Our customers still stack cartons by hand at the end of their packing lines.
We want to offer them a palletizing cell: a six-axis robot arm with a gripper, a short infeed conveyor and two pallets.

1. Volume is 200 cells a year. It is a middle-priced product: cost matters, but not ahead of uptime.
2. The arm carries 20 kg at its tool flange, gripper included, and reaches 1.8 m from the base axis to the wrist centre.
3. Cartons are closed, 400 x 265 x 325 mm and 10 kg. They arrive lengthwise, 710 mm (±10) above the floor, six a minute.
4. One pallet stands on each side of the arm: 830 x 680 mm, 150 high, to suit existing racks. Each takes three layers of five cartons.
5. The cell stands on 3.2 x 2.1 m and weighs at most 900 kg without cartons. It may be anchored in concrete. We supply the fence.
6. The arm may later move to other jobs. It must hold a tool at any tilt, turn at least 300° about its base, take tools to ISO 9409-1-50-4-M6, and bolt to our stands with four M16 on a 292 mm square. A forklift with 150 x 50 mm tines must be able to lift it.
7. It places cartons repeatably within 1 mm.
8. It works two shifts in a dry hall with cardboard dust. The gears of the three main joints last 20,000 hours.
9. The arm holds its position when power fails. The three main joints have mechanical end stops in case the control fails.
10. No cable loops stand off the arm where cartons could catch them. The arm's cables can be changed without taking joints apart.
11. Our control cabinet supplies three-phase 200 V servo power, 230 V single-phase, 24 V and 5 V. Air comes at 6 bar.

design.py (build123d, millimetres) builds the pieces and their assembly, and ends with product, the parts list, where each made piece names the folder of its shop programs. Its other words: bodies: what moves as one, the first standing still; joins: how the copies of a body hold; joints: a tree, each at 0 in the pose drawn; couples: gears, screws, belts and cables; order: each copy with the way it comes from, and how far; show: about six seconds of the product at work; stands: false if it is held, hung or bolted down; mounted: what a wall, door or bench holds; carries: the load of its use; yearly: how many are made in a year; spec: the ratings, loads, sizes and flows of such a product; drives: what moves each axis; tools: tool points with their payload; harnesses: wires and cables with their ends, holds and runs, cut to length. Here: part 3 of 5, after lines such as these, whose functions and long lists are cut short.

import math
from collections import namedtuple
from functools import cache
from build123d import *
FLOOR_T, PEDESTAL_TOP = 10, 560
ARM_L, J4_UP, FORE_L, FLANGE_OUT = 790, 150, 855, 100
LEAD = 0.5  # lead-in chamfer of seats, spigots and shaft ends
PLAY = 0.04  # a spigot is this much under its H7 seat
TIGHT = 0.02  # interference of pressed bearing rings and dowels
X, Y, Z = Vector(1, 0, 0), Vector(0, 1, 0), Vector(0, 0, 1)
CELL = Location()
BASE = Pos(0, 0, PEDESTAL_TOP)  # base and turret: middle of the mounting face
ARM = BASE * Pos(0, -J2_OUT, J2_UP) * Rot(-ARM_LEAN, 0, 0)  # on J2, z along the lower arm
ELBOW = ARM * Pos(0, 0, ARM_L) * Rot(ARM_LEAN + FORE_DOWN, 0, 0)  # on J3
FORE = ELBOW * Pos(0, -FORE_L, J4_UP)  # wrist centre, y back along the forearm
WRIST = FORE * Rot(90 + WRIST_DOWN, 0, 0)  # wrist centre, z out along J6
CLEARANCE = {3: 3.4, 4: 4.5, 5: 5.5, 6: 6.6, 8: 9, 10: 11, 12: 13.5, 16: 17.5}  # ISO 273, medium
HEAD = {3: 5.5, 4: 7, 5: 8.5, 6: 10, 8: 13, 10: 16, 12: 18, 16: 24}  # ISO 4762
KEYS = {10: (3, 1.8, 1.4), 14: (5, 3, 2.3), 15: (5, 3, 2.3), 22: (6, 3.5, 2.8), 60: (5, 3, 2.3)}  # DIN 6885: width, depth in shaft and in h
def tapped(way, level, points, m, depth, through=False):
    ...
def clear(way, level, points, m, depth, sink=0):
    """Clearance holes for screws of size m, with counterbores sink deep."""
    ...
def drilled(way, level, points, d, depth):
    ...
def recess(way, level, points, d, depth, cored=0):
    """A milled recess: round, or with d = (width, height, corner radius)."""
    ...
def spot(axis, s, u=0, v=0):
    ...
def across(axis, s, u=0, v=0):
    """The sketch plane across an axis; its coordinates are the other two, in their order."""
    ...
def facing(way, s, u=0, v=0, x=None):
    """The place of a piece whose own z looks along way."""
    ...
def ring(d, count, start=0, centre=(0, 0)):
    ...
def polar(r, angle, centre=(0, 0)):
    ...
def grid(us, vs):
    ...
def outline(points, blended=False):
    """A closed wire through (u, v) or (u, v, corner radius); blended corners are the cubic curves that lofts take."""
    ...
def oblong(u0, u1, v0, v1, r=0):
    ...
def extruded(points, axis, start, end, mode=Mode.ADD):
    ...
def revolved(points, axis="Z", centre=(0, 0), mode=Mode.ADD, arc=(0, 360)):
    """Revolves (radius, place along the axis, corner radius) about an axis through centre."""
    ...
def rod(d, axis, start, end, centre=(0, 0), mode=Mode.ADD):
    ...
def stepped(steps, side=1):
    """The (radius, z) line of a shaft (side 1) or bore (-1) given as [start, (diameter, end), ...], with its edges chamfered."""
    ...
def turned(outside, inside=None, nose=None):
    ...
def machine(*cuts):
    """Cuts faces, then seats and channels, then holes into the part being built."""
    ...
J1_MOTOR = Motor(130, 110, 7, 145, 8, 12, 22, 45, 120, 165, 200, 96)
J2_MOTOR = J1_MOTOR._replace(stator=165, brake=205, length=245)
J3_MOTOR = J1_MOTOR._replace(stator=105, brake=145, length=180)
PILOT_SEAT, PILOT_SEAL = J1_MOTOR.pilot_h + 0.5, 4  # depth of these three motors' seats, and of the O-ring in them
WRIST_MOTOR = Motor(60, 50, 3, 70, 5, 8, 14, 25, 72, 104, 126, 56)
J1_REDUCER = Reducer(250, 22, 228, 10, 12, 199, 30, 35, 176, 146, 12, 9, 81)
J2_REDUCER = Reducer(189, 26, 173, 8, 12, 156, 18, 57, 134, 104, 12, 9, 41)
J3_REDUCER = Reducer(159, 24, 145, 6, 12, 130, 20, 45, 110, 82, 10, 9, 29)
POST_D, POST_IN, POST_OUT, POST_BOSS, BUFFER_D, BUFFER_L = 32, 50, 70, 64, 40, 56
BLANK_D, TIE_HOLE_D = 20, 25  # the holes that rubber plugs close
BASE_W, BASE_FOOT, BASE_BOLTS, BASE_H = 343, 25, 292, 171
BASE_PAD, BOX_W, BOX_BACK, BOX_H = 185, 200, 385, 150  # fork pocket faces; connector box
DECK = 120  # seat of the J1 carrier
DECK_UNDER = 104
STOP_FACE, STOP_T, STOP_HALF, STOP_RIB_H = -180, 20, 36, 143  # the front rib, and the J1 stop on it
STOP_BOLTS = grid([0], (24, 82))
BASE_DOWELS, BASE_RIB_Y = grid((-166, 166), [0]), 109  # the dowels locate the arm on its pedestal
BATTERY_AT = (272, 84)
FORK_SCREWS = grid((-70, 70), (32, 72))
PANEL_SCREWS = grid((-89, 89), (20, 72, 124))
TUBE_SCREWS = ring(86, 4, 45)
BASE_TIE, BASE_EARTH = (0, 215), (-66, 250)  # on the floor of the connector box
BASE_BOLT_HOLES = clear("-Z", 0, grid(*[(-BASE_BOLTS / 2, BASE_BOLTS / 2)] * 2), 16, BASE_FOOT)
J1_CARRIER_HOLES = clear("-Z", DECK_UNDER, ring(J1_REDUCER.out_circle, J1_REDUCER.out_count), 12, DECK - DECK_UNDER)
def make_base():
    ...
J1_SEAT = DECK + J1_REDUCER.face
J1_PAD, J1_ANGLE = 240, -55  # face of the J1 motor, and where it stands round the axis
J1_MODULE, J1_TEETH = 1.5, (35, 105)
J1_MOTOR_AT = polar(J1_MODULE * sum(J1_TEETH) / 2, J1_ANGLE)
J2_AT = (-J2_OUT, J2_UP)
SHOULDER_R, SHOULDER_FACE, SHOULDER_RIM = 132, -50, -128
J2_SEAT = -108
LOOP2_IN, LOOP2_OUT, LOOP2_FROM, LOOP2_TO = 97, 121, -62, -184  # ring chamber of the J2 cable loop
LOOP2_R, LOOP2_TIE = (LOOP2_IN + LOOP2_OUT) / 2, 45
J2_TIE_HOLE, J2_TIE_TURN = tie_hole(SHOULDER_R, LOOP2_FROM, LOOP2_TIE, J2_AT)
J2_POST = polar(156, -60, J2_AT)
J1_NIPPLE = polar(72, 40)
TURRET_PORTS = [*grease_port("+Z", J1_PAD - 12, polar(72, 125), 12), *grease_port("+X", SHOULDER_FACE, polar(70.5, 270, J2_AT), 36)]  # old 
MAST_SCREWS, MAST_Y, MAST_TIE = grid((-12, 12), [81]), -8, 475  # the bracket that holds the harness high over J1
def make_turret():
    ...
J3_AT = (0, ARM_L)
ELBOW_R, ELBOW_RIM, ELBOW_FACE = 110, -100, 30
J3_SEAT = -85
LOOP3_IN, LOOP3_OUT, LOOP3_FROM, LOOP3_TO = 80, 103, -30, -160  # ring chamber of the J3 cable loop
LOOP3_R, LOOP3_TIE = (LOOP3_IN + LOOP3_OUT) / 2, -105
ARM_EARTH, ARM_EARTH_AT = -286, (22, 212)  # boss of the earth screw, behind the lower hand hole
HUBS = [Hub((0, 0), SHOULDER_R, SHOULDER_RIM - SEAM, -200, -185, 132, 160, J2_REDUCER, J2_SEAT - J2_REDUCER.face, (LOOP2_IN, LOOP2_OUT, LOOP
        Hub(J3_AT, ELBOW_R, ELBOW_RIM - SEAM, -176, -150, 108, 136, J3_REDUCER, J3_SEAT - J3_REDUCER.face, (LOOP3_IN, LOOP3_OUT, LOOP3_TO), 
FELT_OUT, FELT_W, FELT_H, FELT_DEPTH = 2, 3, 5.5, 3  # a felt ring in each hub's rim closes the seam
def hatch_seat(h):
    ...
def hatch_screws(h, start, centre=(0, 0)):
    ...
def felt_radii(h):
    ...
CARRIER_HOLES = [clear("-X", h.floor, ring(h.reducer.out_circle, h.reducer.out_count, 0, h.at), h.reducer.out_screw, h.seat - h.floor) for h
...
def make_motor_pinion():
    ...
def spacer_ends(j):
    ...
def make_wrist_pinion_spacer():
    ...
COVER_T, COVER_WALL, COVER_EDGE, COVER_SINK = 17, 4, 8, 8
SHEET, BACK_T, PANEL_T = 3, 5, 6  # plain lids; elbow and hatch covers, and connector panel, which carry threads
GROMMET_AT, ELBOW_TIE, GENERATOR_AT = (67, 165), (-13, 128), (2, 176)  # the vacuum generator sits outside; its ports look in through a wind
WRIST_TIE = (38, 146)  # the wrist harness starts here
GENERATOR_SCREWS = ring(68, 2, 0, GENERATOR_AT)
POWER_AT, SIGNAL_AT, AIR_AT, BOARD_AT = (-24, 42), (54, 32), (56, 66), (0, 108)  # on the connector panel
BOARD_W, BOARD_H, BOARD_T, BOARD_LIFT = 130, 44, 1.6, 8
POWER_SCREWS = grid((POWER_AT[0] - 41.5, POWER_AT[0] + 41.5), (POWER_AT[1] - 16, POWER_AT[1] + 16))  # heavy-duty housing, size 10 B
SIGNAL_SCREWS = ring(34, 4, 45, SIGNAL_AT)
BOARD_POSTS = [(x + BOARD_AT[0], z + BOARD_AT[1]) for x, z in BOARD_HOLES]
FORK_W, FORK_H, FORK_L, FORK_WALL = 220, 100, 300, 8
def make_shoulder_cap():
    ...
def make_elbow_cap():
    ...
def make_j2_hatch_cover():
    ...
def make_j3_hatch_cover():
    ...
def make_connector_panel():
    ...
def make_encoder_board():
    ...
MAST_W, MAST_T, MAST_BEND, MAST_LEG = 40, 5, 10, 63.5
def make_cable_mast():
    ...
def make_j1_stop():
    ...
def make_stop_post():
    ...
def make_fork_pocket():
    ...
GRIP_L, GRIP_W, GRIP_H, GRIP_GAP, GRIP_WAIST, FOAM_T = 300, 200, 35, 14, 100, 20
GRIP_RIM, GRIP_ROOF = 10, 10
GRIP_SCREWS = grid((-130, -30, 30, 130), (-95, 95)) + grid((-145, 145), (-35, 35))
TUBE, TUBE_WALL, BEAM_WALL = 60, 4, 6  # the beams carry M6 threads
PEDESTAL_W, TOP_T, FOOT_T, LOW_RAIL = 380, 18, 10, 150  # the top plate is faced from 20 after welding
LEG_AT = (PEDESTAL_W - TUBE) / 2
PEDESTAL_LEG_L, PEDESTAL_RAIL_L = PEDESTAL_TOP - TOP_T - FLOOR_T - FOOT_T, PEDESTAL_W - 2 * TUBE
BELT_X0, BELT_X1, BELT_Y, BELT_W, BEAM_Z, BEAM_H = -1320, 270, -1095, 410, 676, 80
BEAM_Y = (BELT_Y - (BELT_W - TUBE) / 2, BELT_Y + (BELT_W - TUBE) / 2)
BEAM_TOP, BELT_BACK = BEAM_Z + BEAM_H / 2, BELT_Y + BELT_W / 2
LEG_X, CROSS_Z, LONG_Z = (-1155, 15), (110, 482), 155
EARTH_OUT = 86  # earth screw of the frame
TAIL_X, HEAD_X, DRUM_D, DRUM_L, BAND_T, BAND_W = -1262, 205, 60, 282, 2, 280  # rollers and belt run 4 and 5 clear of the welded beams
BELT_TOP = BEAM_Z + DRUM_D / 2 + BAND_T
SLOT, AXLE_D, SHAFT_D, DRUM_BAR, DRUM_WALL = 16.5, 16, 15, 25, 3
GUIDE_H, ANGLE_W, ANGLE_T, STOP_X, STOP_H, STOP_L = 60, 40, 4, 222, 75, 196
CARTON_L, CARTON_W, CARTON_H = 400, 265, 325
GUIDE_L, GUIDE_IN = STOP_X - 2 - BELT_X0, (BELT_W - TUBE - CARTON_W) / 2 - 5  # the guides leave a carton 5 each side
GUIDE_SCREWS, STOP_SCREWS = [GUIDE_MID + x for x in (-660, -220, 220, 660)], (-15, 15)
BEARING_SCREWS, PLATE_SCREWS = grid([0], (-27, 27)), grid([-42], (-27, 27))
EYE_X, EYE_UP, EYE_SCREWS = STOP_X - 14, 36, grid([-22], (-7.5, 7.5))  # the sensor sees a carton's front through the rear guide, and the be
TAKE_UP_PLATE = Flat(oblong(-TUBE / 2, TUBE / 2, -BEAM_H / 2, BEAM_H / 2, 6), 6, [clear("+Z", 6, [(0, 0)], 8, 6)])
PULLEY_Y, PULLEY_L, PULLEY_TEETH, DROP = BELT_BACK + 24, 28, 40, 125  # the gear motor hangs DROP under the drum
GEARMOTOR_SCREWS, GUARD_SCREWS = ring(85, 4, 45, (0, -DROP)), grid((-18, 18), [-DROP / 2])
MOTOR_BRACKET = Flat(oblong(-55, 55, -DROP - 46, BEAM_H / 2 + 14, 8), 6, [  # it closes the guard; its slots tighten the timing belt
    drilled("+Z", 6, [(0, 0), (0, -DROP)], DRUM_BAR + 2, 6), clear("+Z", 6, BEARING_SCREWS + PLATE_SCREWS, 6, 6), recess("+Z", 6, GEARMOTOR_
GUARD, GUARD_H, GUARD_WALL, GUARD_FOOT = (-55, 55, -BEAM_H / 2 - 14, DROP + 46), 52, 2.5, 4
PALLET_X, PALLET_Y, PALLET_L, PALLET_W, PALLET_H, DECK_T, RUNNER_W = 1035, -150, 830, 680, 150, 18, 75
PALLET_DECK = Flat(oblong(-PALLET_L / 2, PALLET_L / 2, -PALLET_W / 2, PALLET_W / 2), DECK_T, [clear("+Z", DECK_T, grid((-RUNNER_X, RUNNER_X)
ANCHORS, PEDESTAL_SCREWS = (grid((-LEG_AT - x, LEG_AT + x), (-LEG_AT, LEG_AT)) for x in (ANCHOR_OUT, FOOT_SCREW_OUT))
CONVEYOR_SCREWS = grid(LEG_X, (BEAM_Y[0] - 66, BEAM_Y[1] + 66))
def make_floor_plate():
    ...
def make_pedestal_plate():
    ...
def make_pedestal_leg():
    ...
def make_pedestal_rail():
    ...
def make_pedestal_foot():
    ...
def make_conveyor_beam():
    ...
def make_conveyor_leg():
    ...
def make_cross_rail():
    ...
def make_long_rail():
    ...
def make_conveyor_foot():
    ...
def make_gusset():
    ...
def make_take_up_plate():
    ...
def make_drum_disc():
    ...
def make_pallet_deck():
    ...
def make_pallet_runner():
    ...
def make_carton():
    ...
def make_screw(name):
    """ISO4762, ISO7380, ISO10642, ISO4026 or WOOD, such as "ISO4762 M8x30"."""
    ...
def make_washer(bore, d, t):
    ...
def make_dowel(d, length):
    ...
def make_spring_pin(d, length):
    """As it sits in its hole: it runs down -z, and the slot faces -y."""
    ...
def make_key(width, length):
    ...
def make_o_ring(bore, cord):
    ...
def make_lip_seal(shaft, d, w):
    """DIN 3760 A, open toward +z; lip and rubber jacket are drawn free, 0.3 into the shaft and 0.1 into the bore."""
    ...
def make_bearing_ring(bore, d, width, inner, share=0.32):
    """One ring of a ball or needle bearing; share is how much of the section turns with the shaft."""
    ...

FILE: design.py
def make_open_ring(bore, d, width, inner):
    """One ring of an open ball bearing; the row of balls is the pierced ridge on the inner ring."""
    p, h, c = (bore + d) / 4, (d - bore) / 12, width / 2
    with BuildPart() as race:
        if inner:
            revolved([(bore / 2 + LEAD, 0), (p - h, 0), (p - h, c - h), (p + h, c - h), (p + 2 * h, c), (p + h, c + h), (p - h, c + h), (p - h, width), (bore / 2, width), (bore / 2, LEAD)])
            machine(drilled("+Z", width, ring(2 * p, 10), 3, width))
        else:
            revolved([(p + h + 0.05, 0), (d / 2, 0), (d / 2, width), (p + h + 0.05, width), (p + h + 0.05, c + h), (p + 2 * h + 0.05, c), (p + h + 0.05, c - h)])
    return race.part


def make_lock_nut():
    with BuildPart() as nut:  # DIN 981 KM2
        revolved([(SHANK / 2, 0), (10.2, 0), (12.5, 1.3), (12.5, NUT_H), (SHANK / 2, NUT_H)])
        with PolarLocations(12.5, 4):
            Box(4, 4, 2 * NUT_H, mode=Mode.SUBTRACT)
    return nut.part


def make_tab_washer():
    with BuildPart() as washer:  # DIN 5406 MB2, with its inner tab and the one outer tab that is bent into the nut
        revolved(oblong(SHANK / 2 + 0.05, 10.5, 0, TAB_T))
        extruded(oblong(-9, -6, -1.9, 1.9), "Z", 0, TAB_T)
        extruded([(9, 0), (11.6, 0), (11.6, 4), (10.6, 4), (10.6, TAB_T), (9, TAB_T)], "Y", -1.9, 1.9)
    return washer.part


def make_roller_ring(bore, d, width, pitch, inner, *cuts):
    """One ring of a crossed roller bearing; the row of rollers is the ridge on the inner ring."""
    p, h, c = pitch / 2, 0.25 * width, width / 2
    with BuildPart() as race:
        if inner:
            revolved([(bore / 2, 0), (p - 0.25, 0), (p - 0.25, c - h), (p, c - h), (p + h, c), (p, c + h), (p - 0.25, c + h), (p - 0.25, width), (bore / 2, width)])
        else:
            revolved([(p + 0.1, 0), *stepped([0, (d, width)]), (p + 0.1, width), (p + 0.1, c + h), (p + 0.1 + h, c), (p + 0.1, c - h)])
        if cuts:
            machine(*cuts)
    return race.part


def motor_section(m):
    """A motor's square body, with its corners relieved for the flange screws."""
    a, b = m.frame / 2 - 1, m.circle / 2 * math.sqrt(0.5) - HEAD[m.screw] / 2 - 1.5
    corner = [(a, b, 0.03 * m.frame), (b, b, 0.05 * m.frame), (b, a, 0.03 * m.frame)]
    return [(c * u - s * v, s * u + c * v, r) for c, s in ((1, 0), (0, 1), (-1, 0), (0, -1)) for u, v, r in corner]


def sockets(m):
    """Mouth and way out of a motor's power and encoder sockets."""
    if m is WRIST_MOTOR:
        return ((35, -9, -30), (0, 0, -1)), ((35, 9, -30), (0, 0, -1))
    return ((82, 0, 6 - m.stator), (0, 0, 1)), ((m.cap / 2 + 12, 0, -(m.brake + m.length) / 2), (1, 0, 0))


def make_motor_stator(m):
    """A servo motor's flange is at z = 0, its shaft points to +z."""
    with BuildPart() as stator:
        extruded(oblong(*[-m.frame / 2, m.frame / 2] * 2), "Z", -m.flange, 0)
        rod(m.circle + 2.4 * m.screw, "Z", -m.flange, 0, mode=Mode.INTERSECT)
        rod(m.pilot - PLAY, "Z", 0, m.pilot_h)
        extruded(motor_section(m), "Z", -m.stator, -m.flange)
        machine(clear("+Z", 0, ring(m.circle, 4, 45), m.screw, m.flange))
        rod(m.frame / 2 + 1, "Z", 6 - m.stator, -m.flange - 4, mode=Mode.SUBTRACT)
        Hole(m.shaft / 2 + 2.05)
        if m is WRIST_MOTOR:
            for (x, y, z), _ in sockets(m):
                extruded(oblong(x - 7, x + 5.5, y - 7, y + 7, 1), "Z", z, z + 16)
        else:
            revolved(oblong(m.pilot / 2 - 2, m.pilot / 2, PILOT_SEAL - 1.7, PILOT_SEAL + 1.7), mode=Mode.SUBTRACT)  # O-ring groove
    return stator.part


def make_motor_rotor(m):
    with BuildPart() as rotor:
        turned([-m.brake - 10, (m.shaft + 4, -m.stator - 18), (m.frame * 0.6, -m.stator - 12), (m.shaft + 4, 6.2 - m.stator), (m.frame / 2, -m.flange - 4.2), (m.shaft + 4, m.pilot_h + 1), (m.shaft, m.shaft_l)])
        fitted_key(m.shaft, m.pilot_h + 3, m.shaft_l - 2)
        rod(m.screw, "Z", m.shaft_l - 2.6 * m.screw, m.shaft_l, mode=Mode.SUBTRACT)
    return rotor.part


def make_motor_brake(m):
    with BuildPart() as brake:
        extruded(motor_section(m), "Z", -m.brake, -m.stator)
        revolved([(0, -m.brake), (0.42 * m.frame, -m.brake), (0.65 * m.frame, 0.23 * m.frame - m.brake), (0.65 * m.frame, 0), (0, 0)], mode=Mode.INTERSECT)
        rod(m.frame * 0.6 + 2, "Z", -m.stator - 18.3, -m.stator - 11.7, mode=Mode.SUBTRACT)  # the friction disc runs here
        Hole(m.shaft / 2 + 2.5)
        if m is not WRIST_MOTOR:
            (x, _, z), _ = sockets(m)[0]
            extruded(oblong(-13, 13, -m.stator - 27, -m.stator - 1, 4), "X", 58, x + 13)
            rod(23, "Z", z - 10, z, (x, 0))
    return brake.part


def make_motor_encoder(m):
    with BuildPart() as encoder:
        revolved([(0, -m.length), (m.cap / 2 - 2, -m.length, m.cap / 10), (m.cap / 2, -m.brake), (m.shaft / 2 + 2.5, -m.brake), (m.shaft / 2 + 2.5, -m.brake - 11), (0, -m.brake - 11)])
        if m is not WRIST_MOTOR:
            (x, _, z), _ = sockets(m)[1]
            rod(14, "X", 35, x, (0, z))
    return encoder.part


def main_bearings(r, play):
    """The line between a reducer's carrier and its case, with the two rows of its angular bearings."""
    a = r.carrier / 2 + play
    return [p for z in (7 - r.spigot_l, r.face - 15) for p in ((a, z - 4), (a + 4, z), (a, z + 4))]


def make_reducer_case(r):
    with BuildPart() as case:
        revolved([*stepped([-r.spigot_l, (r.spigot - PLAY, 0), (r.d, r.flange), (r.spigot, r.face - 8)]), (r.carrier / 2 + 0.1, r.face - 8), *main_bearings(r, 0.1)[::-1], (r.carrier / 2 + 0.1, -r.spigot_l)])
        revolved(oblong(r.spigot / 2 - 2, r.spigot / 2, -7.7, -4.3), mode=Mode.SUBTRACT)  # O-ring groove
        machine(clear("+Z", r.flange, ring(r.circle, r.count, 15), r.screw, r.flange))
    return case.part


def carrier_threads(r):
    return tapped("+Z", r.face, ring(r.out_circle, r.out_count), r.out_screw, 22)


def make_reducer_carrier(r):
    edge = (r.carrier - PLAY) / 2
    with BuildPart() as carrier:
        revolved([(r.bore / 2, 1 - r.spigot_l), (edge, 1 - r.spigot_l), *main_bearings(r, -PLAY / 2), (edge, r.face - LEAD), (edge - LEAD, r.face), (r.bore / 2, r.face)])
        machine(carrier_threads(r))
    return carrier.part


J2_INPUT, J3_INPUT = [J2_MOTOR.pilot_h + 1, (40, 70)], [J3_MOTOR.pilot_h + 1, (38, 55), (28, 127)]  # input gears, from the motor's flange


def make_input_gear(steps):
    with BuildPart() as gear:
        turned(steps, [steps[0], (J1_MOTOR.shaft, J1_MOTOR.shaft_l + 1), (CLEARANCE[8], steps[-1][1])])
        keyway(J1_MOTOR.shaft, 0, J1_MOTOR.shaft_l)
    return gear.part


def make_centre_gear():
    with BuildPart() as gear:
        spur_teeth(J1_MODULE, J1_TEETH[1], J1_PAD - 45, J1_PAD - 27)
        turned([J1_SEAT - 5, (80, J1_PAD - 30), (85, J1_PAD - 21), (80 + TIGHT, J1_PAD - 11)])
        Hole(36)
    return gear.part


FLANK, FLANK_PLAY = 25, 0.1  # of the hypoid teeth: degrees, and the play of each flank, which is drawn wider than it is lapped


def axial_tooth(h, at, root, tip, play=0):
    """A tooth in a hypoid pinion's axial section, as (place along the axis, radius)."""
    half = lambda r: math.pi * h.module / 4 + play + (h.head / 2 - h.module - r) * math.tan(math.radians(FLANK))
    return [(at - half(root), root), (at + half(root), root), (at + half(tip), tip), (at - half(tip), tip)]


def make_hypoid_ring(h):
    """Each gap is the track that a tooth of the pinion leaves as the two turn together."""
    x0, x1 = (math.sqrt(r ** 2 - h.offset ** 2) for r in (h.inner / 2 - 3, h.d / 2 + 3))
    section = lambda x: Wire.make_polygon([(u, h.offset, mounting(h) - r) for u, r in axial_tooth(h, x, h.head / 2 - 2.05 * h.module, h.head / 2 + 0.25 * h.module, FLANK_PLAY)])
    gap = Solid.make_loft([Rot(0, 0, math.degrees(2 * x / (h.module * h.teeth))) * section(x) for x in (x0 + k * (x1 - x0) / 4 for k in range(5))])
    with BuildPart() as gear:
        revolved([(h.bore / 2, 0), (h.inner / 2 - 6, 0), (h.inner / 2 - 6, h.boss), (h.d / 2, h.boss), (h.d / 2, h.height), (h.inner / 2, h.height), (h.inner / 2, h.web), (h.bore / 2, h.web)])
        with PolarLocations(0, h.teeth):
            add(gap, mode=Mode.SUBTRACT)
        machine(*h.holes)
    return gear.part


def make_hypoid_pinion(h):
    pitch, root = math.pi * h.module, h.head / 2 - 2.25 * h.module
    a, b = (axial_tooth(h, at, root, h.head / 2 + 0.1) for at in (0, pitch))
    groove = Solid.sweep(Face(Wire.make_polygon([(r, 0, z) for z, r in (a[1], b[0], b[3], a[2])])), Wire([Edge.make_helix(h.starts * pitch, h.starts * pitch, root)]), is_frenet=True)
    with BuildPart() as pinion:
        rod(h.head, "Z", -h.head_l, -3)
        for k in range(math.floor((h.stand - h.head_l) / pitch) - h.starts, math.ceil(h.stand / pitch)):
            add(Pos(0, 0, k * pitch - h.stand) * groove, mode=Mode.SUBTRACT)
        wheel, r = h.shank - NUT_H - TAB_T - WHEEL_L, SHANK / 2
        shank = stepped([-SHIM, (SHANK + TIGHT / 2, wheel), (SHANK, h.shank)])[2:]
        revolved([(0, -3.5), (COLLAR / 2, -3.5), (COLLAR / 2, -SHIM), (shank[0][0], -SHIM, SHANK_FILLET), *shank, (0, h.shank)])
        machine(recess("+X", r + 0.1, [(0, wheel + 8)], (5, PINION_KEY_L, 2.49), KEYS[SHANK][1] + 0.1), recess("-X", -r - 0.1, [(0, h.shank)], (4, 17, 1.99), 2))  # keyseat, and the tab washer's slot
    return pinion.part


BEVEL_MODULE, BEVEL_TEETH, BEVEL_FACE, BEVEL_BACKLASH = 2, (28, 42), 11, 0.02  # a gear maker grinds the pair to these sizes


def bevel_teeth(teeth, mate):
    """Straight bevel teeth about z, with the cone's apex at the origin; gives the root cone's inner and outer (radius, z)."""
    cone, reach = math.atan2(teeth, mate), BEVEL_MODULE * math.hypot(teeth, mate) / 2
    line, back, small = tooth_line(BEVEL_MODULE, teeth / math.cos(cone), BEVEL_BACKLASH), reach * math.tan(cone), 1 - BEVEL_FACE / reach
    at = lambda r, turn: Vector(*polar(r * math.cos(cone), math.degrees(turn / math.cos(cone))), reach * math.cos(cone) - (r - back) * math.sin(cone))
    line = [(line[0][0] - 0.5, line[1][1]), *line[1:]]
    heel = [at(r * math.cos(t), 0) + Y * (s * r * math.sin(t)) for s in (-1, 1) for r, t in line[::-s]]
    tooth = Solid.make_loft([Wire.make_polygon(heel), Wire.make_polygon([p * small for p in heel])], True)
    with PolarLocations(0, teeth):
        add(tooth)
    root = at(line[0][0] + 0.5, 0)
    return (root.X * (small - 0.01), root.Z * (small - 0.01)), (root.X * 1.01, root.Z * 1.01)


def make_bevel_pinion():
    with BuildPart() as gear:
        toe, heel = bevel_teeth(*BEVEL_TEETH)
        revolved([(7.5, 36), (12, 36), (12, toe[1]), toe, heel, (24, 45), (13, 45), (13, THRUST_AT - SHIM), (7.5, THRUST_AT - SHIM)])
        keyway(15, 30, THRUST_AT, both=True)
    return gear.part


def make_bevel_wheel():
    with BuildPart() as gear:
        toe, heel = bevel_teeth(*BEVEL_TEETH[::-1])
        revolved([(28, RING_GROOVE[2]), (30.5, RING_GROOVE[2]), toe, heel, (36, 38), (36, 56), (35, J6_SEAT), (30, J6_SEAT), (30, 33), (28, 33)])
        keyway(60, 35, J6_SEAT)
    return gear.part


def make_snap_ring():
    d, _, face = RING_GROOVE
    with BuildPart() as clip:  # it keeps the bevel wheel and the J6 bearing on the tool flange
        revolved(oblong(d / 2, d / 2 + 2.3, face - 1.5, face), arc=(95, 445))
    return clip.part

def make_tie_mount():
    with BuildPart() as mount:
        extruded(oblong(-7, 7, -10, 10, 2), "Z", 0, 7)
        extruded(oblong(4.5, 9, 2, 4), "X", -7, 7, Mode.SUBTRACT)
        machine(clear("+Z", 7, [(0, 0)], 4, 7, 4))
    return mount.part


def make_tie_base():
    with BuildPart() as base:
        extruded(oblong(-14, 14, -14, 14, 2), "Z", 0, 2)
        extruded(oblong(-5, 5, -5, 5, 1), "Z", 2, 6)
        extruded(oblong(-2.5, 2.5, 2, 4), "X", -5, 5, Mode.SUBTRACT)
    return base.part


def make_grease_nipple():
    with BuildPart() as nipple:  # DIN 71412 A, M6
        revolved([(0, -5.5), (3, -5.5), (3, 0), (3, 3), (2, 5), (3.25, 7, 1), (2, 9.5), (0, 9.5)])
        with BuildSketch():
            RegularPolygon(3.5, 6, major_radius=False)
        extrude(amount=3)
    return nipple.part


def make_grease_plug():
    with BuildPart() as plug:  # DIN 906 R1/8
        turned([-8, (9.73, 0)])
        with BuildSketch():
            RegularPolygon(2.5, 6, major_radius=False)
        extrude(amount=-4, mode=Mode.SUBTRACT)
    return plug.part


def make_block_seal():
    path = across("Y", CORD_AT) * outline(block_nose(CORD_GROOVE[1] - CORD / 2))
    with BuildPart() as seal:  # drawn free: the gland squeezes it by 0.4 to 0.6
        sweep(Plane(path @ 0, z_dir=path % 0) * Face(Wire.make_circle(CORD / 2)), path)
    return seal.part


def make_felt_ring(h):
    with BuildPart() as felt:  # drawn free: the drum's rim presses it in by 0.5
        revolved(oblong(*felt_radii(h), -FELT_DEPTH, FELT_H - FELT_DEPTH))
    return felt.part


def make_blanking_plug():
    return turned_piece(Turned([-9, (BLANK_D + 0.4, 0), (BLANK_D + 6, 2)]))


def make_tie_hole_plug():
    return turned_piece(Turned([-9, (TIE_HOLE_D + 0.4, 0), (TIE_HOLE_D + 5, 2)]))


def make_floor_anchor():
    top = FLOOR_T + FOOT_T
    with BuildPart() as anchor:  # its rod goes on 125 into the concrete, but is drawn only to the floor
        turned([0, (16, top), (30, top + 3), (16, top + 22)])
        with BuildSketch(Plane.XY.offset(top + 3)):
            RegularPolygon(12, 6, major_radius=False)
        extrude(amount=14.8)
    return anchor.part


def make_carton_sensor():
    with BuildPart() as sensor:  # its lens is at the origin and looks to -z
        extruded(oblong(-27, 10, -11, 11, 2), "Z", 0, 8)
        machine(clear("+Z", 8, EYE_SCREWS, 3, 8))
    return sensor.part


def make_grommet(hole, cable):
    r = hole / 2
    with BuildPart() as grommet:
        revolved([(cable / 2, -2), (r + 3, -2, 1), (r + 3, 0), (r, 0), (r, BACK_T), (r + 1.5, BACK_T), (r, BACK_T + 2), (cable / 2, BACK_T + 2)])
    return grommet.part


def make_standoff():
    with BuildPart() as standoff:
        with BuildSketch():
            RegularPolygon(2.75, 6, major_radius=False)
        extrude(amount=BOARD_LIFT)
        rod(3, "Z", -6, 0)
        rod(3, "Z", 2, BOARD_LIFT, mode=Mode.SUBTRACT)
    return standoff.part


def make_power_socket():
    with BuildPart() as socket:
        extruded(oblong(-46.5, 46.5, -21.5, 21.5, 4), "Z", 0, 4)
        extruded(oblong(-36.5, 36.5, -21, 21, 5), "Z", 4, 28)
        extruded(oblong(-33, 33, -17.5, 17.5, 3), "Z", 16, 28, Mode.SUBTRACT)
        extruded(oblong(-32.5, 32.5, -17.5, 17.5, 3), "Z", -14, 0)
        machine(clear("+Z", 4, grid((-41.5, 41.5), (-16, 16)), 4, 4))
    return socket.part


def make_signal_socket():
    with BuildPart() as socket:
        extruded(oblong(-16, 16, -16, 16, 3), "Z", 0, 3)
        turned([-12, (20, 1), (23, 22)])
        machine(clear("+Z", 3, ring(34, 4, 45), 3, 3), drilled("+Z", 22, [(0, 0)], 19, 10))
    return socket.part


def make_air_inlet():
    with BuildPart() as fitting:
        turned([-12, (9.73, 0), (14, 20)], [-12, (4, 8), (6, 20)])
    return fitting.part


def make_rotary_fitting():
    with BuildPart() as fitting:
        turned([-6, (9.73, 0), (17, 6), (9, 10), (13, 16), (9, 20)], [-6, (5, 20)])
    return fitting.part


def make_rotary_fitting_head():
    with BuildPart() as head:
        turned([6.1, (17, 24), (14, 38)], [6.1, (9.1, 9.9), (13.1, 16.1), (9.1, 20.1), (5, 38)])
    return head.part


def make_battery_case():
    with BuildPart() as case:
        extruded(oblong(-40, 40, -40, 40, 10), "Z", 0, 4)
        extruded(oblong(-28, 28, -28, 28, 10), "Z", -44, 9)
        machine(clear("+Z", 4, ring(96, 4, 45), 4, 4))
    return case.part


def make_vacuum_generator():
    with BuildPart() as unit:
        extruded(oblong(-40, 40, -15, 15, 3), "Z", 0, 11)
        extruded(oblong(-28, 28, -15, 15, 3), "Z", 11, 32)  # nozzles, valves and vacuum switch
        rod(22, "Y", 10, 55, (0, 18))  # filter bowl
        rod(14, "Y", 10, 42, (20, 18))  # silencer
        machine(clear("+Z", 11, ring(68, 2), 4, 11))
    return unit.part


def make_tail_roller():
    return turned_piece(Turned([-DRUM_L / 2, (DRUM_D, DRUM_L / 2)], [-DRUM_L / 2, (AXLE_D + 0.1, 14 - DRUM_L / 2), (DRUM_D - 4, DRUM_L / 2 - 14), (AXLE_D + 0.1, DRUM_L / 2)]))


AXLE_THREADS = [tapped("-X", -AXLE_D / 2, grid([0], [y - BELT_Y for y in BEAM_Y]), 8, AXLE_D, True), tapped("+Z", BELT_W / 2, [(0, 0)], 8, 16, True), tapped("-Z", -BELT_W / 2, [(0, 0)], 8, 16, True)]


def make_tail_axle():
    return turned_piece(Turned([-BELT_W / 2, (AXLE_D, 14.1 - DRUM_L / 2), (20, DRUM_L / 2 - 14.1), (AXLE_D, BELT_W / 2)], None, AXLE_THREADS))


def make_band(span, d, t, width):
    """An endless belt round two wheels of diameter d, the first at the origin and the second at x = span."""
    with BuildPart() as belt:
        with BuildSketch():
            with Locations((span / 2, 0)):
                SlotCenterToCenter(span, d + 2 * t)
                SlotCenterToCenter(span, d, mode=Mode.SUBTRACT)
        extrude(amount=width / 2, both=True)
    return belt.part


PULLEY_D = 62.52  # HTD 5M, over the teeth
PULLEY_THREADS = [tapped("+X", 20, [(0, 4)], 5, 10.4, True), tapped("+Y", 20, [(0, 4)], 5, 13, True)]  # over the key, and on the shaft


def make_pulley():
    with BuildPart() as pulley:
        turned([0, (40, 8), (70, 9.5), (PULLEY_D, 26.5), (70, PULLEY_L)], [0, (SHAFT_D, PULLEY_L)])
        with BuildSketch(Plane.XY.offset(9.5)):
            with PolarLocations(PULLEY_D / 2 - 0.6, PULLEY_TEETH):
                Circle(1.55)
        extrude(amount=17, mode=Mode.SUBTRACT)
        keyway(SHAFT_D, 0, PULLEY_L)
        machine(*PULLEY_THREADS)
    return pulley.part


GEARMOTOR_THREADS = tapped("+Z", 0, ring(85, 4, 45), 6, 12)  # the bolt circle of IEC face FT85


def make_gear_motor():
    with BuildPart() as motor:
        extruded(oblong(-45, 45, -45, 45, 10), "Z", -55, 0)
        revolved([(0, -215), (42, -215, 8), (42, -55), (0, -55)])
        rod(16, "X", -56, -35, (0, -170))  # supply socket
        revolved([(0, -40.1), (12.1, -40.1), (12.1, -19.9), (7.55, -19.9), (7.55, 0), (0, 0)], mode=Mode.SUBTRACT)
        machine(GEARMOTOR_THREADS)
    return motor.part


def make_gear_motor_shaft():
    end = PULLEY_Y + PULLEY_L - BELT_BACK
    with BuildPart() as shaft:
        turned([-40, (24, -20), (SHAFT_D, end)])
        fitted_key(SHAFT_D, end - 27, end - 2)
    return shaft.part


# ---------------------------------------------------------------- places
def toward(axis, a, b):
    return spot(axis, 0, b[0] - a[0], b[1] - a[1])


def world(place, *p):
    return [round(v, 3) for v in (place * Pos(*p)).position]


def heading(place, *v):
    return [round(c, 5) for c in (place * Pos(*v)).position - place.position]


def gap_first(teeth):
    """Turns a wheel by half a pitch, so that a gap faces the pinion's tooth."""
    return Rot(0, 0, 180 / teeth)


def bearing_of(place, point):
    """The angle about a place's own z at which a point lies."""
    p = (place.inverse() * Pos(point)).position
    return math.degrees(math.atan2(p.Y, p.X))


def in_mesh(at, teeth, mate, mate_teeth):
    """Turns a spur gear until its teeth stand in the gaps of its mate."""
    sense = round(at.z_axis.direction.dot(mate.z_axis.direction))
    return at * Rot(0, 0, (bearing_of(at, mate.position) + (sense * bearing_of(mate, at.position) * mate_teeth + 180) / teeth) % (360 / teeth))


def in_ring(at, h, gear):
    """Turns a hypoid pinion, given with its x toward the ring gear, until its teeth stand in the ring's gaps."""
    return at * Rot(0, 0, -bearing_of(gear, gear.position + at.z_axis.direction) * h.teeth / h.starts % 180)


MOTORS = {"J1": J1_MOTOR, "J2": J2_MOTOR, "J3": J3_MOTOR, "J4": WRIST_MOTOR, "J5": WRIST_MOTOR, "J6": WRIST_MOTOR}
STATOR = {
    "J1": BASE * facing("-Z", J1_PAD, *J1_MOTOR_AT, x=spot("Z", 0, *polar(1, J1_ANGLE + 90))), "J2": BASE * facing("-X", SHOULDER_FACE, *J2_AT), "J3": ELBOW * facing("-X", ELBOW_FACE),
    "J4": ELBOW * facing("+X", CARTRIDGE_SEAT, *J4_MOTOR_AT, x=Z), "J5": FORE * facing("-Y", REAR_PLATE + PLATE_T, *MOTORS_AT, x=Z), "J6": FORE * facing("-Y", FRONT_PLATE + PLATE_T, *MOTORS_AT)}
ENCODER = {**STATOR, "J1": STATOR["J1"] * Rot(0, 0, -45)}
WRIST_AXES = ("J4", "J5", "J6")
REDUCERS = {"J1": J1_REDUCER, "J2": J2_REDUCER, "J3": J3_REDUCER}
CASE = {"J1": BASE * facing("-Z", J1_SEAT), "J2": BASE * facing("-X", J2_SEAT, *J2_AT), "J3": ELBOW * facing("-X", J3_SEAT)}
CARRIER = {"J1": CASE["J1"], "J2": ARM * facing("-X", J2_SEAT), "J3": ARM * facing("-X", J3_SEAT, *J3_AT)}
J4_BACK, J4_FRONT = ELBOW * facing("+Y", J4_SEAT, *J4_AT), ELBOW * facing("-Y", J4_SEAT - 22, *J4_AT)  # the two faces of the J4 bearing
J5_AXIS = WRIST * facing("+X", 0)
CROSS = J5_AXIS * Rot(0, 0, 90) * gap_first(BEVEL_TEETH[0])
RING_GEAR = {"J4": J4_BACK * Pos(0, 0, J4_SHOULDER + SHIM), "J5": J5_AXIS * Pos(0, 0, J5_TOP + SHIM), "J6": CROSS * facing("-Z", J6_RING_BACK)}
PINION = {"J4": in_ring(ELBOW * facing("+X", CARTRIDGE_NOSE, *J4_PINION, x=-Y), J4_HYPOID, RING_GEAR["J4"]), "J5": in_ring(FORE * facing("+Y", BLOCK_FRONT, *J5_PINION, x=-X), WRIST_HYPOID, RING_GEAR["J5"]),
          "J6": in_ring(FORE * facing("+Y", BLOCK_FRONT, *J6_PINION), WRIST_HYPOID, RING_GEAR["J6"])}
PINION_BEARINGS = {j: [PINION[j] * Pos(0, 0, z) for z in (0, spacer_ends(j)[1])] for j in WRIST_AXES}
LAY = in_mesh(FORE * facing("+Y", 0, *LAY_AT), LAY_TEETH, PINION["J5"], J5_TEETH)
ROTOR = {**STATOR, "J1": BASE * facing("-Z", J1_PAD, *J1_MOTOR_AT, x=toward("Z", J1_MOTOR_AT, (0, 0))),
         **{j: in_mesh(STATOR[j], own, mate, teeth) for j, own, mate, teeth in (("J4", J4_MOTOR_TEETH, PINION["J4"], J4_TEETH), ("J5", MOTOR_TEETH, LAY, LAY_WHEEL_TEETH), ("J6", MOTOR_TEETH, PINION["J6"], J6_TEETH))}}
PANEL_OUT = BOX_BACK + PANEL_T
BACK_COVER = ELBOW * facing("-Y", ELBOW_BACK + BACK_T)
GENERATOR = ELBOW * facing("+Y", ELBOW_BACK + BACK_T, *GENERATOR_AT)
TIES = {  # cable tie mounts; the harness runs along their y
    "base": BASE * facing("+Z", 9, *BASE_TIE),
    "turret": BASE * facing("-Y", MAST_Y, 0, MAST_TIE),
    "loop2a": BASE * facing("-X", LOOP2_FROM, *polar(LOOP2_R, LOOP2_TIE, J2_AT), x=spot("X", 0, *polar(1, LOOP2_TIE))),
    "loop2b": ARM * facing("+X", hatch_seat(HUBS[0]), *polar(LOOP2_R, HUBS[0].tie), x=spot("X", 0, *polar(1, HUBS[0].tie))),
    "loop3b": ARM * facing("+X", hatch_seat(HUBS[1]), *polar(LOOP3_R, HUBS[1].tie, J3_AT), x=spot("X", 0, *polar(1, HUBS[1].tie))),
    "loop3a": ELBOW * facing("-X", LOOP3_FROM, *polar(LOOP3_R, LOOP3_TIE), x=spot("X", 0, *polar(1, LOOP3_TIE))),
    "elbow": ELBOW * facing("-Y", ELBOW_BACK, *ELBOW_TIE),
    "forearm": FORE * facing("+X", FORE_PAD, *FORE_TIES[0], x=Z),
    "return": FORE * facing("+X", FORE_PAD, *FORE_TIES[1], x=Z),
    "case": FORE * facing("+X", CASE_BEAM[1], *CASE_TIE, x=Z),
    "wrist": ELBOW * facing("-Y", ELBOW_BACK, *WRIST_TIE, x=Z)}
LEG_TIES = {name: facing("-X", LEG_X[1] - TUBE / 2, BEAM_Y[1], z) for name, z in (("upper", 410), ("lower", 290))}  # of the conveyor's cables
LEG_TIES["beam"] = facing("+Y", BELT_BACK, -80, BEAM_Z)
EYE = facing("+Y", BEAM_Y[1] - GUIDE_IN + ANGLE_T, EYE_X, BEAM_TOP + EYE_UP)
LEG_TIES["guide"] = facing("+Y", EYE.position.Y, 30, EYE.position.Z, x=Z)
FRAME_EARTH, LUG_T = (LEG_X[1], BEAM_Y[1] + EARTH_OUT), 1  # an earth screw clamps a ring terminal on bare metal
DRUM, TAIL = facing("+Y", BELT_Y, HEAD_X, BEAM_Z), facing("+Y", BELT_Y, TAIL_X, BEAM_Z)
GEAR_MOTOR = facing("+Y", BELT_BACK, HEAD_X, BEAM_Z - DROP)
BRACKET = facing("-Y", BELT_BACK + MOTOR_BRACKET.t, HEAD_X, BEAM_Z)
DRUM_BEARINGS = [facing("-Y", BELT_Y - BELT_W / 2, HEAD_X, BEAM_Z), facing("+Y", BELT_BACK + MOTOR_BRACKET.t, HEAD_X, BEAM_Z)]
PULLEYS = [facing("+Y", PULLEY_Y, HEAD_X, z) for z in (BEAM_Z, BEAM_Z - DROP)]
PALLETS = [Pos(s * PALLET_X, PALLET_Y, FLOOR_T) for s in (-1, 1)]
LAYER = [Pos(k * (PALLET_L - CARTON_W) / 2, (CARTON_L - PALLET_W) / 2) * Rot(0, 0, 90) for k in (-1, 0, 1)] + [Pos(k * (PALLET_L - CARTON_L) / 2, (PALLET_W - CARTON_W) / 2) for k in (-1, 1)]
CARTONS = [pallet * Pos(0, 0, PALLET_H + k * CARTON_H) * at for pallet, layers in zip(PALLETS, (3, 1)) for k in range(layers) for at in LAYER]
CARTONS += [Pos(STOP_X - 1 - CARTON_L / 2 - k * (CARTON_L + 10), BELT_Y, BELT_TOP) for k in range(3)]
NIPPLES = [BASE * facing("+Z", J1_PAD - 12, *J1_NIPPLE), *[ARM * facing("-X", h.floor, *h.at) for h in HUBS], ELBOW * facing("-X", -90, *J4_NIPPLE), ELBOW * facing("-Z", CARTRIDGE_PORT.level, *CARTRIDGE_PORT.points[0])]
PLUGS = [frame * facing(c.way, c.level, *c.points[0]) * Pos(0, 0, -0.5)
         for frame, ports in ((BASE, TURRET_PORTS), (ELBOW, ELBOW_PORTS), (FORE, FORE_PORTS), (WRIST, WRIST_PORTS), (FORE, BLOCK_PORT + CASE_INLET + CASE_OUTLET)) for c in ports if c.screw]
BLANKS = [ELBOW * facing("-Y", ELBOW_FRONT, *USER_PORT), *[FORE * facing("-Z", -FORE_HALF, *at) for at in SPUR_PORTS]]
TIE_PLUGS = [BASE * J2_TIE_TURN * facing("-Z", -SHOULDER_R - 0.5, *J2_TIE_HOLE.points[0]), ELBOW * J3_TIE_TURN * facing("-Z", -ELBOW_R, *J3_TIE_HOLE.points[0])]
POSTS = [BASE * facing("-X", SHOULDER_RIM, *J2_POST), ELBOW * facing("-X", ELBOW_RIM, *J3_POST)]
HATCHES = [ARM * facing("+X", hatch_seat(h) - BACK_T, *h.at) * Rot(0, 0, h.hatch - 45) for h in HUBS]
WASHERS = [(13, 24, 2.5), (10.5, 20, 2)]  # ISO 7089, hardened: they spread the J2 and J3 carrier screws' force on the aluminium
FLANGE_WASHER = (6.4, 14, 3)  # hardened: 117 MPa on the forearm's flange under 14 kN
CENTRE = [(0, 0)]

# ---------------------------------------------------------------- screws: size, body, frame, the way the head looks, the level under it, points
# Cap screws are class 12.9. All screws of the arm, the gripper and the conveyor's drive get medium threadlocker, which also seals threads that open into grease.
SCREWS = {
    "pedestal feet": ("ISO4762 M10x20", "cell", CELL, "+Z", FLOOR_T + FOOT_T, PEDESTAL_SCREWS),
    "conveyor feet": ("ISO4762 M10x20", "cell", CELL, "+Z", FLOOR_T + FOOT_T, CONVEYOR_SCREWS),
    "frame earth": ("ISO4762 M5x10", "cell", CELL, "+Z", FLOOR_T + FOOT_T + LUG_T, [FRAME_EARTH]),
    "base earth": ("ISO4762 M5x10", "cell", BASE, "+Z", 9 + LUG_T, [BASE_EARTH]),
    "arm earth": ("ISO4762 M5x10", "lower arm", ARM, "+X", ARM_EARTH + LUG_T, [ARM_EARTH_AT]),
    "base": ("ISO4762 M16x45", "cell", BASE, "+Z", BASE_FOOT, BASE_BOLT_HOLES.points),
    "cable tube": ("ISO4762 M4x10", "cell", BASE, "+Z", DECK - 4.5, TUBE_SCREWS),
    "stop": ("ISO4762 M16x45", "cell", BASE, "-Y", STOP_FACE - STOP_T, STOP_BOLTS),
    **{f"fork pocket {k + 1}": ("ISO4762 M10x20", "cell", BASE * Rot(0, 0, 180 * k), "+X", BASE_PAD + FORK_WALL, FORK_SCREWS) for k in (0, 1)},
    "battery": ("ISO4762 M4x12", "cell", BASE, "+X", BOX_W / 2, ring(96, 4, 45, BATTERY_AT)),
    "panel": ("ISO7380 M5x12", "cell", BASE, "+Y", PANEL_OUT, PANEL_SCREWS),
    "power socket": ("ISO7380 M4x10", "cell", BASE, "+Y", PANEL_OUT + 4, POWER_SCREWS),
    "signal socket": ("ISO7380 M3x8", "cell", BASE, "+Y", PANEL_OUT + 3, SIGNAL_SCREWS),
    "board": ("ISO7380 M3x6", "cell", BASE, "-Y", BOX_BACK - BOARD_LIFT - BOARD_T, BOARD_POSTS),
    "J1 carrier": ("ISO4762 M12x35", "cell", BASE, "-Z", DECK_UNDER, J1_CARRIER_HOLES.points),
    "J2 carrier": ("ISO4762 M12x40", "lower arm", ARM, "-X", HUBS[0].floor - WASHERS[0][2], CARRIER_HOLES[0].points),
    "J3 carrier": ("ISO4762 M10x35", "lower arm", ARM, "-X", HUBS[1].floor - WASHERS[1][2], CARRIER_HOLES[1].points),
    **{f"{j} case": (size, body, CASE[j], "+Z", REDUCERS[j].flange, ring(REDUCERS[j].circle, REDUCERS[j].count, 15)) for j, size, body in (("J1", "ISO4762 M10x35", "turret"), ("J2", "ISO4762 M8x40", "turret"), ("J3", "ISO4762 M6x35", "elbow"))},
    **{f"{j} motor": ("ISO4762 M8x25" if j in REDUCERS else "ISO4762 M5x16", body, STATOR[j], "-Z", -MOTORS[j].flange, ring(MOTORS[j].circle, 4, 45)) for j, body in zip(MOTORS, ("turret", "turret", "elbow", "elbow", "forearm", "forearm"))},
    "J1 pinion": ("ISO7380 M8x16", "J1 rotor", ROTOR["J1"], "+Z", 49, CENTRE),
    "J2 input": ("ISO4762 M8x40", "J2 rotor", ROTOR["J2"], "+Z", J2_INPUT[-1][1], CENTRE),
    "J3 input": ("ISO4762 M8x100", "J3 rotor", ROTOR["J3"], "+Z", J3_INPUT[-1][1], CENTRE),
    **{f"{j} pinion": ("ISO7380 M5x12", f"{j} rotor", ROTOR[j], "+Z", 28, CENTRE) for j in WRIST_AXES},
    "mast": ("ISO4762 M5x10", "turret", BASE, "+Z", J1_PAD - 12 + MAST_T, MAST_SCREWS),
    **{f"cap {k + 2}": ("ISO7380 M4x10", "lower arm", ARM, "-X", h.back - SHEET, ring(h.cap - 14, 6, 0, h.at)) for k, h in enumerate(HUBS)},
    **{f"hatch {k + 2}": ("ISO7380 M4x12", "lower arm", ARM, "-X", hatch_seat(h) - BACK_T, hatch_screws(h, h.hatch, h.at)) for k, h in enumerate(HUBS)},
    "J4 tube": ("ISO4762 M5x16", "forearm", J4_BACK, "+Z", 8, J4_INNER),
    "J4 ring gear": ("ISO4762 M5x16", "forearm", J4_BACK, "+Z", J4_SHOULDER + SHIM + J4_HYPOID.web, J4_GEAR_SCREWS),
    "J4 bearing": ("ISO4762 M5x45", "elbow", J4_FRONT, "+Z", 10, J4_OUTER),
    "J4 hub": ("ISO4762 M5x30", "forearm", J4_FRONT, "+Z", 20, J4_INNER),
    "cartridge": ("ISO4762 M5x45", "elbow", ELBOW, "+X", CARTRIDGE_TOP + SHEET, CARTRIDGE_SCREWS),
    "elbow cover": ("ISO7380 M4x12", "elbow", ELBOW, "+Y", ELBOW_BACK + BACK_T, BACK_SCREWS),
    "forearm": ("ISO4762 M6x25", "forearm", FORE, "-Y", FORE_FLANGE_HOLES.level - FLANGE_WASHER[2], FORE_FLANGE_HOLES.points),
    "J5 bearing": ("ISO10642 M4x16", "forearm", FORE, "+X", CLAMP_TOP, J5_OUTER),
    "J5 ring gear": ("ISO4762 M4x20", "wrist", RING_GEAR["J5"], "+Z", WRIST_HYPOID.web, J5_INNER),
    "wrist hub": ("ISO4762 M4x12", "wrist", J5_AXIS, "+Z", WRIST_SIDE + 3, WRIST_SCREWS),
    "J6 bearing": ("ISO4762 M4x35", "wrist", WRIST, "+Z", 80.5, J6_SCREWS),
    "J6 ring gear": ("ISO7380 M4x16", "cross shaft", CROSS, "+Z", J6_RING_BACK, J5_INNER),
    "cross shaft": ("ISO7380 M5x12", "cross shaft", CROSS, "+Z", 119, CENTRE),
    "lay shaft": ("ISO7380 M4x10", "lay shaft", LAY, "+Z", REAR_PLATE + PLATE_T + 1, CENTRE),
    "lay bearing": ("ISO7380 M4x8", "forearm", FORE, "+Y", REAR_PLATE + PLATE_T + 1, LAY_KEEPERS),
    "front plate": ("ISO4762 M5x16", "forearm", FORE, "+Y", CASE_FOOT, DRIVE_SCREWS[2:]),
    "gear case": ("ISO4762 M5x30", "forearm", FORE, "+Y", CASE_FOOT + PLATE_T, DRIVE_SCREWS[:2]),
    "case foot": ("ISO4762 M5x16", "forearm", FORE, "+Y", CASE_FOOT + PLATE_T, [FOOT_SCREW]),
    "rear plate": ("ISO4762 M4x20", "forearm", FORE, "+Y", REAR_PLATE + PLATE_T, CASE_SCREWS),
    "block": ("ISO4762 M5x50", "forearm", FORE, "+X", DRIVE[1] - 8, BLOCK_SCREWS),
    "generator": ("ISO4762 M4x16", "elbow", ELBOW, "+Y", ELBOW_BACK + BACK_T + 11, GENERATOR_SCREWS),
    "forearm cover": ("ISO4762 M4x16", "forearm", FORE, "+X", FORE_SIDE + COVER_T - COVER_SINK, COVER_SCREWS),
    "hand hole": ("ISO7380 M4x10", "forearm", FORE, "-X", HAND_FACE - SHEET, HAND_SCREWS),
    "tool spacer": ("ISO4762 M6x20", "flange", WRIST, "+Z", FLANGE_OUT + SPACER_FLANGE, TOOL_SCREWS),
    "gripper": ("ISO4762 M6x25", "flange", WRIST, "+Z", GRIP_TOP + GRIP_ROOF, ISO_SCREWS),
    "suction plate": ("ISO10642 M4x10", "flange", WRIST, "+Z", GRIP_TOP + GRIP_H + SHEET, GRIP_SCREWS),
    **{f"tie {name}": ("ISO7380 M4x8", body, TIES[name], "+Z", 3, CENTRE) for name, body in zip(TIES, ("cell", "turret", "turret", "lower arm", "lower arm", "elbow", "elbow", "forearm", "forearm", "forearm", "elbow"))},
    "guides": ("ISO4762 M6x10", "cell", CELL, "+Z", BEAM_TOP + ANGLE_T, grid(GUIDE_SCREWS, BEAM_Y)),
    "end stops": ("ISO4762 M6x10", "cell", CELL, "+Z", BEAM_TOP + ANGLE_T, [(STOP_X + 24, y + u) for y in BEAM_Y for u in STOP_SCREWS]),
    "sensor": ("ISO7380 M3x12", "cell", EYE, "+Z", 8, EYE_SCREWS),
    "front bearing": ("ISO4762 M6x10", "cell", DRUM_BEARINGS[0], "+Z", 4, BEARING_SCREWS),
    "rear bearing": ("ISO4762 M6x16", "cell", DRUM_BEARINGS[1], "+Z", 4, BEARING_SCREWS),
    "bracket": ("ISO4762 M6x12", "cell", BRACKET, "-Z", 0, PLATE_SCREWS),
    "gear motor": ("ISO4762 M6x16", "cell", BRACKET, "-Z", 0, GEARMOTOR_SCREWS),
    "guard": ("ISO4762 M5x10", "cell", BRACKET, "-Z", -GUARD_FOOT, GUARD_SCREWS),
    **{f"pulley {k + 1} {c.way}": ("ISO4026 M5x10", body, PULLEYS[k], c.way, tip + 10, c.points) for k, body in enumerate(("drum", "gear motor shaft")) for c, tip in zip(PULLEY_THREADS, (SHAFT_D / 2 + 2, SHAFT_D / 2))},
    "take-up": ("ISO4762 M8x80", "cell", CELL, "-X", BELT_X0 - TAKE_UP_PLATE.t, grid(BEAM_Y, [BEAM_Z])),
    **{f"axle {way}": ("ISO7380 M8x16", "cell", TAIL, way, s * (BELT_W / 2 + 3), CENTRE) for way, s in (("+Z", 1), ("-Z", -1))},
    **{f"pallet {k + 1}": ("WOOD 5x50", "cell", PALLETS[k], "+Z", PALLET_H, PALLET_DECK.cuts[0].points) for k in (0, 1)}}
KINDS = {"ISO4762": "Cap screw", "ISO7380": "Button screw", "ISO10642": "Countersunk screw", "ISO4026": "Set screw", "WOOD": "Wood screw"}

# Dowels and spring pins: kind and size, body, frame, the way they stand out, the level of their foot, points, and the piece that they are pressed into
DOWELS = {
    "base": (("Dowel", 12, 30), "cell", BASE, "+Z", -TOP_T, BASE_DOWELS, "Pedestal plate"),
    "J4 ring gear": (("Spring pin", 6, 16), "forearm", J4_BACK, "+Z", J4_SHOULDER - 9, J4_GEAR_PINS, "J4 tube"),
    "forearm": (("Dowel", 6, 16), "forearm", FORE, "-Y", FORE_END + 8, FORE_DOWEL, "J4 hub"),
    "block": (("Dowel", 6, 16), "forearm", FORE, "+X", CHEEK_FLOOR - 10, BLOCK_DOWELS, "Forearm"),
    "front plate": (("Dowel", 4, 20), "forearm", FORE, "+Y", FRONT_PLATE - 6, PLATE_DOWELS, "Pinion block"),
    "rear plate": (("Dowel", 4, 16), "forearm", FORE, "+Y", REAR_PLATE - 8.5, CASE_DOWELS, "Gear case"),
    "wrist hub": (("Dowel", 6, 16), "wrist", J5_AXIS, "+Z", WRIST_SIDE - 10, WRIST_DOWELS, "Wrist housing"),
    "J5 ring gear": (("Spring pin", 4, 16), "wrist", J5_AXIS, "+Z", J5_TOP - NIP - 8, RING_PINS, "Wrist hub"),
    "J6 ring gear": (("Spring pin", 4, 16), "cross shaft", CROSS, "+Z", CARRIER_FACE - 8, RING_PINS, "Gear carrier"),
    "tool spacer": (("Dowel", 6, 16), "flange", WRIST, "+Z", FLANGE_OUT - 8, TOOL_DOWEL, "Tool flange"),
    "gripper": (("Dowel", 6, 16), "flange", WRIST, "-Z", GRIP_TOP + 9, ISO_DOWEL, "Gripper body")}


def screw_piece(size):
    return f"{KINDS[size.split()[0]]} {size.split()[1]}"


def screws(size):
    return [frame * facing(way, level, *p) * make_screw(size) for s, _, frame, way, level, points in SCREWS.values() if s == size for p in points]


def screw_names(key):
    size, keys = SCREWS[key][0], list(SCREWS)
    before = sum(len(SCREWS[k][5]) for k in keys[:keys.index(key)] if SCREWS[k][0] == size)
    return [f"{screw_piece(size)}-{before + n + 1}" for n in range(len(SCREWS[key][5]))]


def dowels(*size):
    return [frame * facing(way, level, *p) * make_dowel(*size) for s, _, frame, way, level, points, _ in DOWELS.values() if s == ("Dowel", *size) for p in points]


def spring_pins(d, length):
    """Their slots lie in the line of the load."""
    return [frame * facing(way, level, x, y) * Pos(0, 0, length) * Rot(0, 0, math.degrees(math.atan2(y, x))) * make_spring_pin(d, length)
            for s, _, frame, way, level, points, _ in DOWELS.values() if s == ("Spring pin", d, length) for x, y in points]


def dowel_names(key):
    size, keys = DOWELS[key][0], list(DOWELS)
    before = sum(len(DOWELS[k][5]) for k in keys[:keys.index(key)] if DOWELS[k][0] == size)
    return [f"{size[0]} {size[1]}x{size[2]}-{before + n + 1}" for n in range(len(DOWELS[key][5]))]


if __name__ == "__main__":
    pedestal_leg, pedestal_rail, pedestal_foot, fork_pocket = make_pedestal_leg(), make_pedestal_rail(), make_pedestal_foot(), make_fork_pocket()
    beam, conveyor_leg, cross_rail, long_rail, conveyor_foot, gusset = make_conveyor_beam(), make_conveyor_leg(), make_cross_rail(), make_long_rail(), make_conveyor_foot(), make_gusset()
    take_up, disc, deck, runner, carton, pulley = make_take_up_plate(), make_drum_disc(), make_pallet_deck(), make_pallet_runner(), make_carton(), make_pulley()
    stator, rotor, brake, encoder = (make(WRIST_MOTOR) for make in (make_motor_stator, make_motor_rotor, make_motor_brake, make_motor_encoder))
    motor_pinion, mount, nipple, standoff, key = make_motor_pinion(), make_tie_mount(), make_grease_nipple(), make_standoff(), make_key(5, 16)
    wrist_ring, wrist_pinion, spacer, plug, anchor = make_hypoid_ring(WRIST_HYPOID), make_hypoid_pinion(WRIST_HYPOID), make_wrist_pinion_spacer(), make_grease_plug(), make_floor_anchor()
    inner_ring, outer_ring, lock_nut, tab_washer = make_open_ring(*RACE, True), make_open_ring(*RACE, False), make_lock_nut(), make_tab_washer()
    post, blank, tie_plug = make_stop_post(), make_blanking_plug(), make_tie_hole_plug()
    FEET = [Pos(x, y, FLOOR_T) * Rot(0, 0, turn) for x in LEG_X for y, turn in zip(BEAM_Y, (-90, 90))]
    assembly = Compound(children=[
        CELL * make_floor_plate(),  # Floor plate-1
        Pos(0, 0, PEDESTAL_TOP - TOP_T) * make_pedestal_plate(),  # Pedestal plate-1
        *[Pos(x, y, FLOOR_T + FOOT_T) * pedestal_leg for x, y in grid(*[(-LEG_AT, LEG_AT)] * 2)],  # Pedestal leg
        *[Rot(0, 0, turn) * facing("+X", -PEDESTAL_RAIL_L / 2, -LEG_AT, z) * pedestal_rail for z in (PEDESTAL_TOP - TOP_T - TUBE / 2, LOW_RAIL) for turn in (0, 90, 180, 270)],  # Pedestal rail
        *[Pos(x, y, FLOOR_T) * Rot(0, 0, 180 * (x < 0)) * pedestal_foot for x, y in grid(*[(-LEG_AT, LEG_AT)] * 2)],  # Pedestal foot
        *[Pos(*p) * anchor for p in ANCHORS],  # Floor anchor
        BASE * make_base(),  # Base-1
        *[BASE * Rot(0, 0, turn) * Pos(BASE_PAD + FORK_W / 2, 0, 52) * fork_pocket for turn in (0, 180)],  # Fork pocket
        BASE * Pos(0, 0, DECK - 8) * make_cable_tube(),  # Cable tube-1
        BASE * facing("-Y", STOP_FACE) * make_j1_stop(),  # J1 stop-1
        BASE * facing("+X", BOX_W / 2 - 4, *BATTERY_AT) * make_battery_case(),  # Battery case-1
        BASE * facing("-Y", PANEL_OUT) * make_connector_panel(),  # Connector panel-1
        BASE * facing("+Y", PANEL_OUT, *POWER_AT) * make_power_socket(),  # Power socket-1
        BASE * facing("+Y", PANEL_OUT, *SIGNAL_AT) * make_signal_socket(),  # Signal socket-1
        BASE * facing("+Y", PANEL_OUT, *AIR_AT) * make_air_inlet(),  # Air inlet-1
        *[BASE * facing("-Y", BOX_BACK, *p) * standoff for p in BOARD_POSTS],  # Standoff
        BASE * facing("-Y", BOX_BACK - BOARD_LIFT, *BOARD_AT) * make_encoder_board(),  # Encoder board-1
        BASE * make_turret(),  # Turret-1
        BASE * Pos(0, 0, J1_PAD - 12) * make_cable_mast(),  # Cable mast-1
        CASE["J1"] * make_reducer_case(J1_REDUCER),  # J1 reducer case-1
        CARRIER["J1"] * make_reducer_carrier(J1_REDUCER),  # J1 reducer carrier-1
        BASE * Rot(0, 0, J1_ANGLE) * gap_first(J1_TEETH[1]) * make_centre_gear(),  # J1 centre gear-1
        BASE * Pos(0, 0, J1_PAD - 21) * make_bearing_ring(80, 100, 10, True),  # Centre bearing inner ring-1
        BASE * Pos(0, 0, J1_PAD - 21) * make_bearing_ring(80, 100, 10, False),  # Centre bearing outer ring-1
        *[at * make_lip_seal(70, 85, 8) for at in (BASE * facing("-Z", J1_PAD - 1.5), WRIST * facing("-Z", 85))],  # Medium lip seal
        ROTOR["J1"] * Pos(0, 0, J1_MOTOR.pilot_h + 1) * make_j1_pinion(),  # J1 pinion-1
        STATOR["J1"] * make_motor_stator(J1_MOTOR),  # J1 motor stator-1
        ROTOR["J1"] * make_motor_rotor(J1_MOTOR),  # J1 motor rotor-1
        STATOR["J1"] * make_motor_brake(J1_MOTOR),  # J1 motor brake-1
        ENCODER["J1"] * make_motor_encoder(J1_MOTOR),  # J1 motor encoder-1
        CASE["J2"] * make_reducer_case(J2_REDUCER),  # J2 reducer case-1
        CARRIER["J2"] * make_reducer_carrier(J2_REDUCER),  # J2 reducer carrier-1
        ROTOR["J2"] * make_input_gear(J2_INPUT),  # J2 input gear-1
        STATOR["J2"] * make_motor_stator(J2_MOTOR),  # J2 motor stator-1
        ROTOR["J2"] * make_motor_rotor(J2_MOTOR),  # J2 motor rotor-1
        STATOR["J2"] * make_motor_brake(J2_MOTOR),  # J2 motor brake-1
        ENCODER["J2"] * make_motor_encoder(J2_MOTOR),  # J2 motor encoder-1
        ARM * make_lower_arm(),  # Lower arm-1
        ARM * facing("+X", HUBS[0].rim) * make_felt_ring(HUBS[0]),  # J2 felt ring-1
        ARM * facing("+X", HUBS[1].rim, *J3_AT) * make_felt_ring(HUBS[1]),  # J3 felt ring-1
        HATCHES[0] * make_j2_hatch_cover(),  # J2 hatch cover-1
        HATCHES[1] * make_j3_hatch_cover(),  # J3 hatch cover-1
        *[at * post for at in POSTS],  # Stop post
        *[at * Pos(0, 0, POST_OUT - BUFFER_L) * make_washer(POST_D - 0.5, BUFFER_D, BUFFER_L) for at in POSTS],  # Stop buffer
        *[ARM * facing("-X", HUBS[0].floor, *p) * make_washer(*WASHERS[0]) for p in CARRIER_HOLES[0].points],  # Washer M12
        *[ARM * facing("-X", HUBS[1].floor, *p) * make_washer(*WASHERS[1]) for p in CARRIER_HOLES[1].points],  # Washer M10
        ARM * facing("-X", HUBS[0].back) * make_shoulder_cap(),  # Shoulder cap-1
        ARM * facing("-X", HUBS[1].back, *J3_AT) * make_elbow_cap(),  # Elbow cap-1
        CASE["J3"] * make_reducer_case(J3_REDUCER),  # J3 reducer case-1
        CARRIER["J3"] * make_reducer_carrier(J3_REDUCER),  # J3 reducer carrier-1
        ROTOR["J3"] * make_input_gear(J3_INPUT),  # J3 input gear-1
        STATOR["J3"] * make_motor_stator(J3_MOTOR),  # J3 motor stator-1
        ROTOR["J3"] * make_motor_rotor(J3_MOTOR),  # J3 motor rotor-1
        STATOR["J3"] * make_motor_brake(J3_MOTOR),  # J3 motor brake-1
        ENCODER["J3"] * make_motor_encoder(J3_MOTOR),  # J3 motor encoder-1
        CASE["J1"] * Pos(0, 0, -6) * make_o_ring(J1_REDUCER.spigot - 4, 2.5),  # J1 case seal-1
        CASE["J2"] * Pos(0, 0, -6) * make_o_ring(J2_REDUCER.spigot - 4, 2.5),  # J2 case seal-1
        CASE["J3"] * Pos(0, 0, -6) * make_o_ring(J3_REDUCER.spigot - 4, 2.5),  # J3 case seal-1
        *[STATOR[j] * Pos(0, 0, PILOT_SEAL) * make_o_ring(J1_MOTOR.pilot - 4, 2.5) for j in REDUCERS],  # Motor seal
        ELBOW * make_elbow_housing(),  # Elbow housing-1
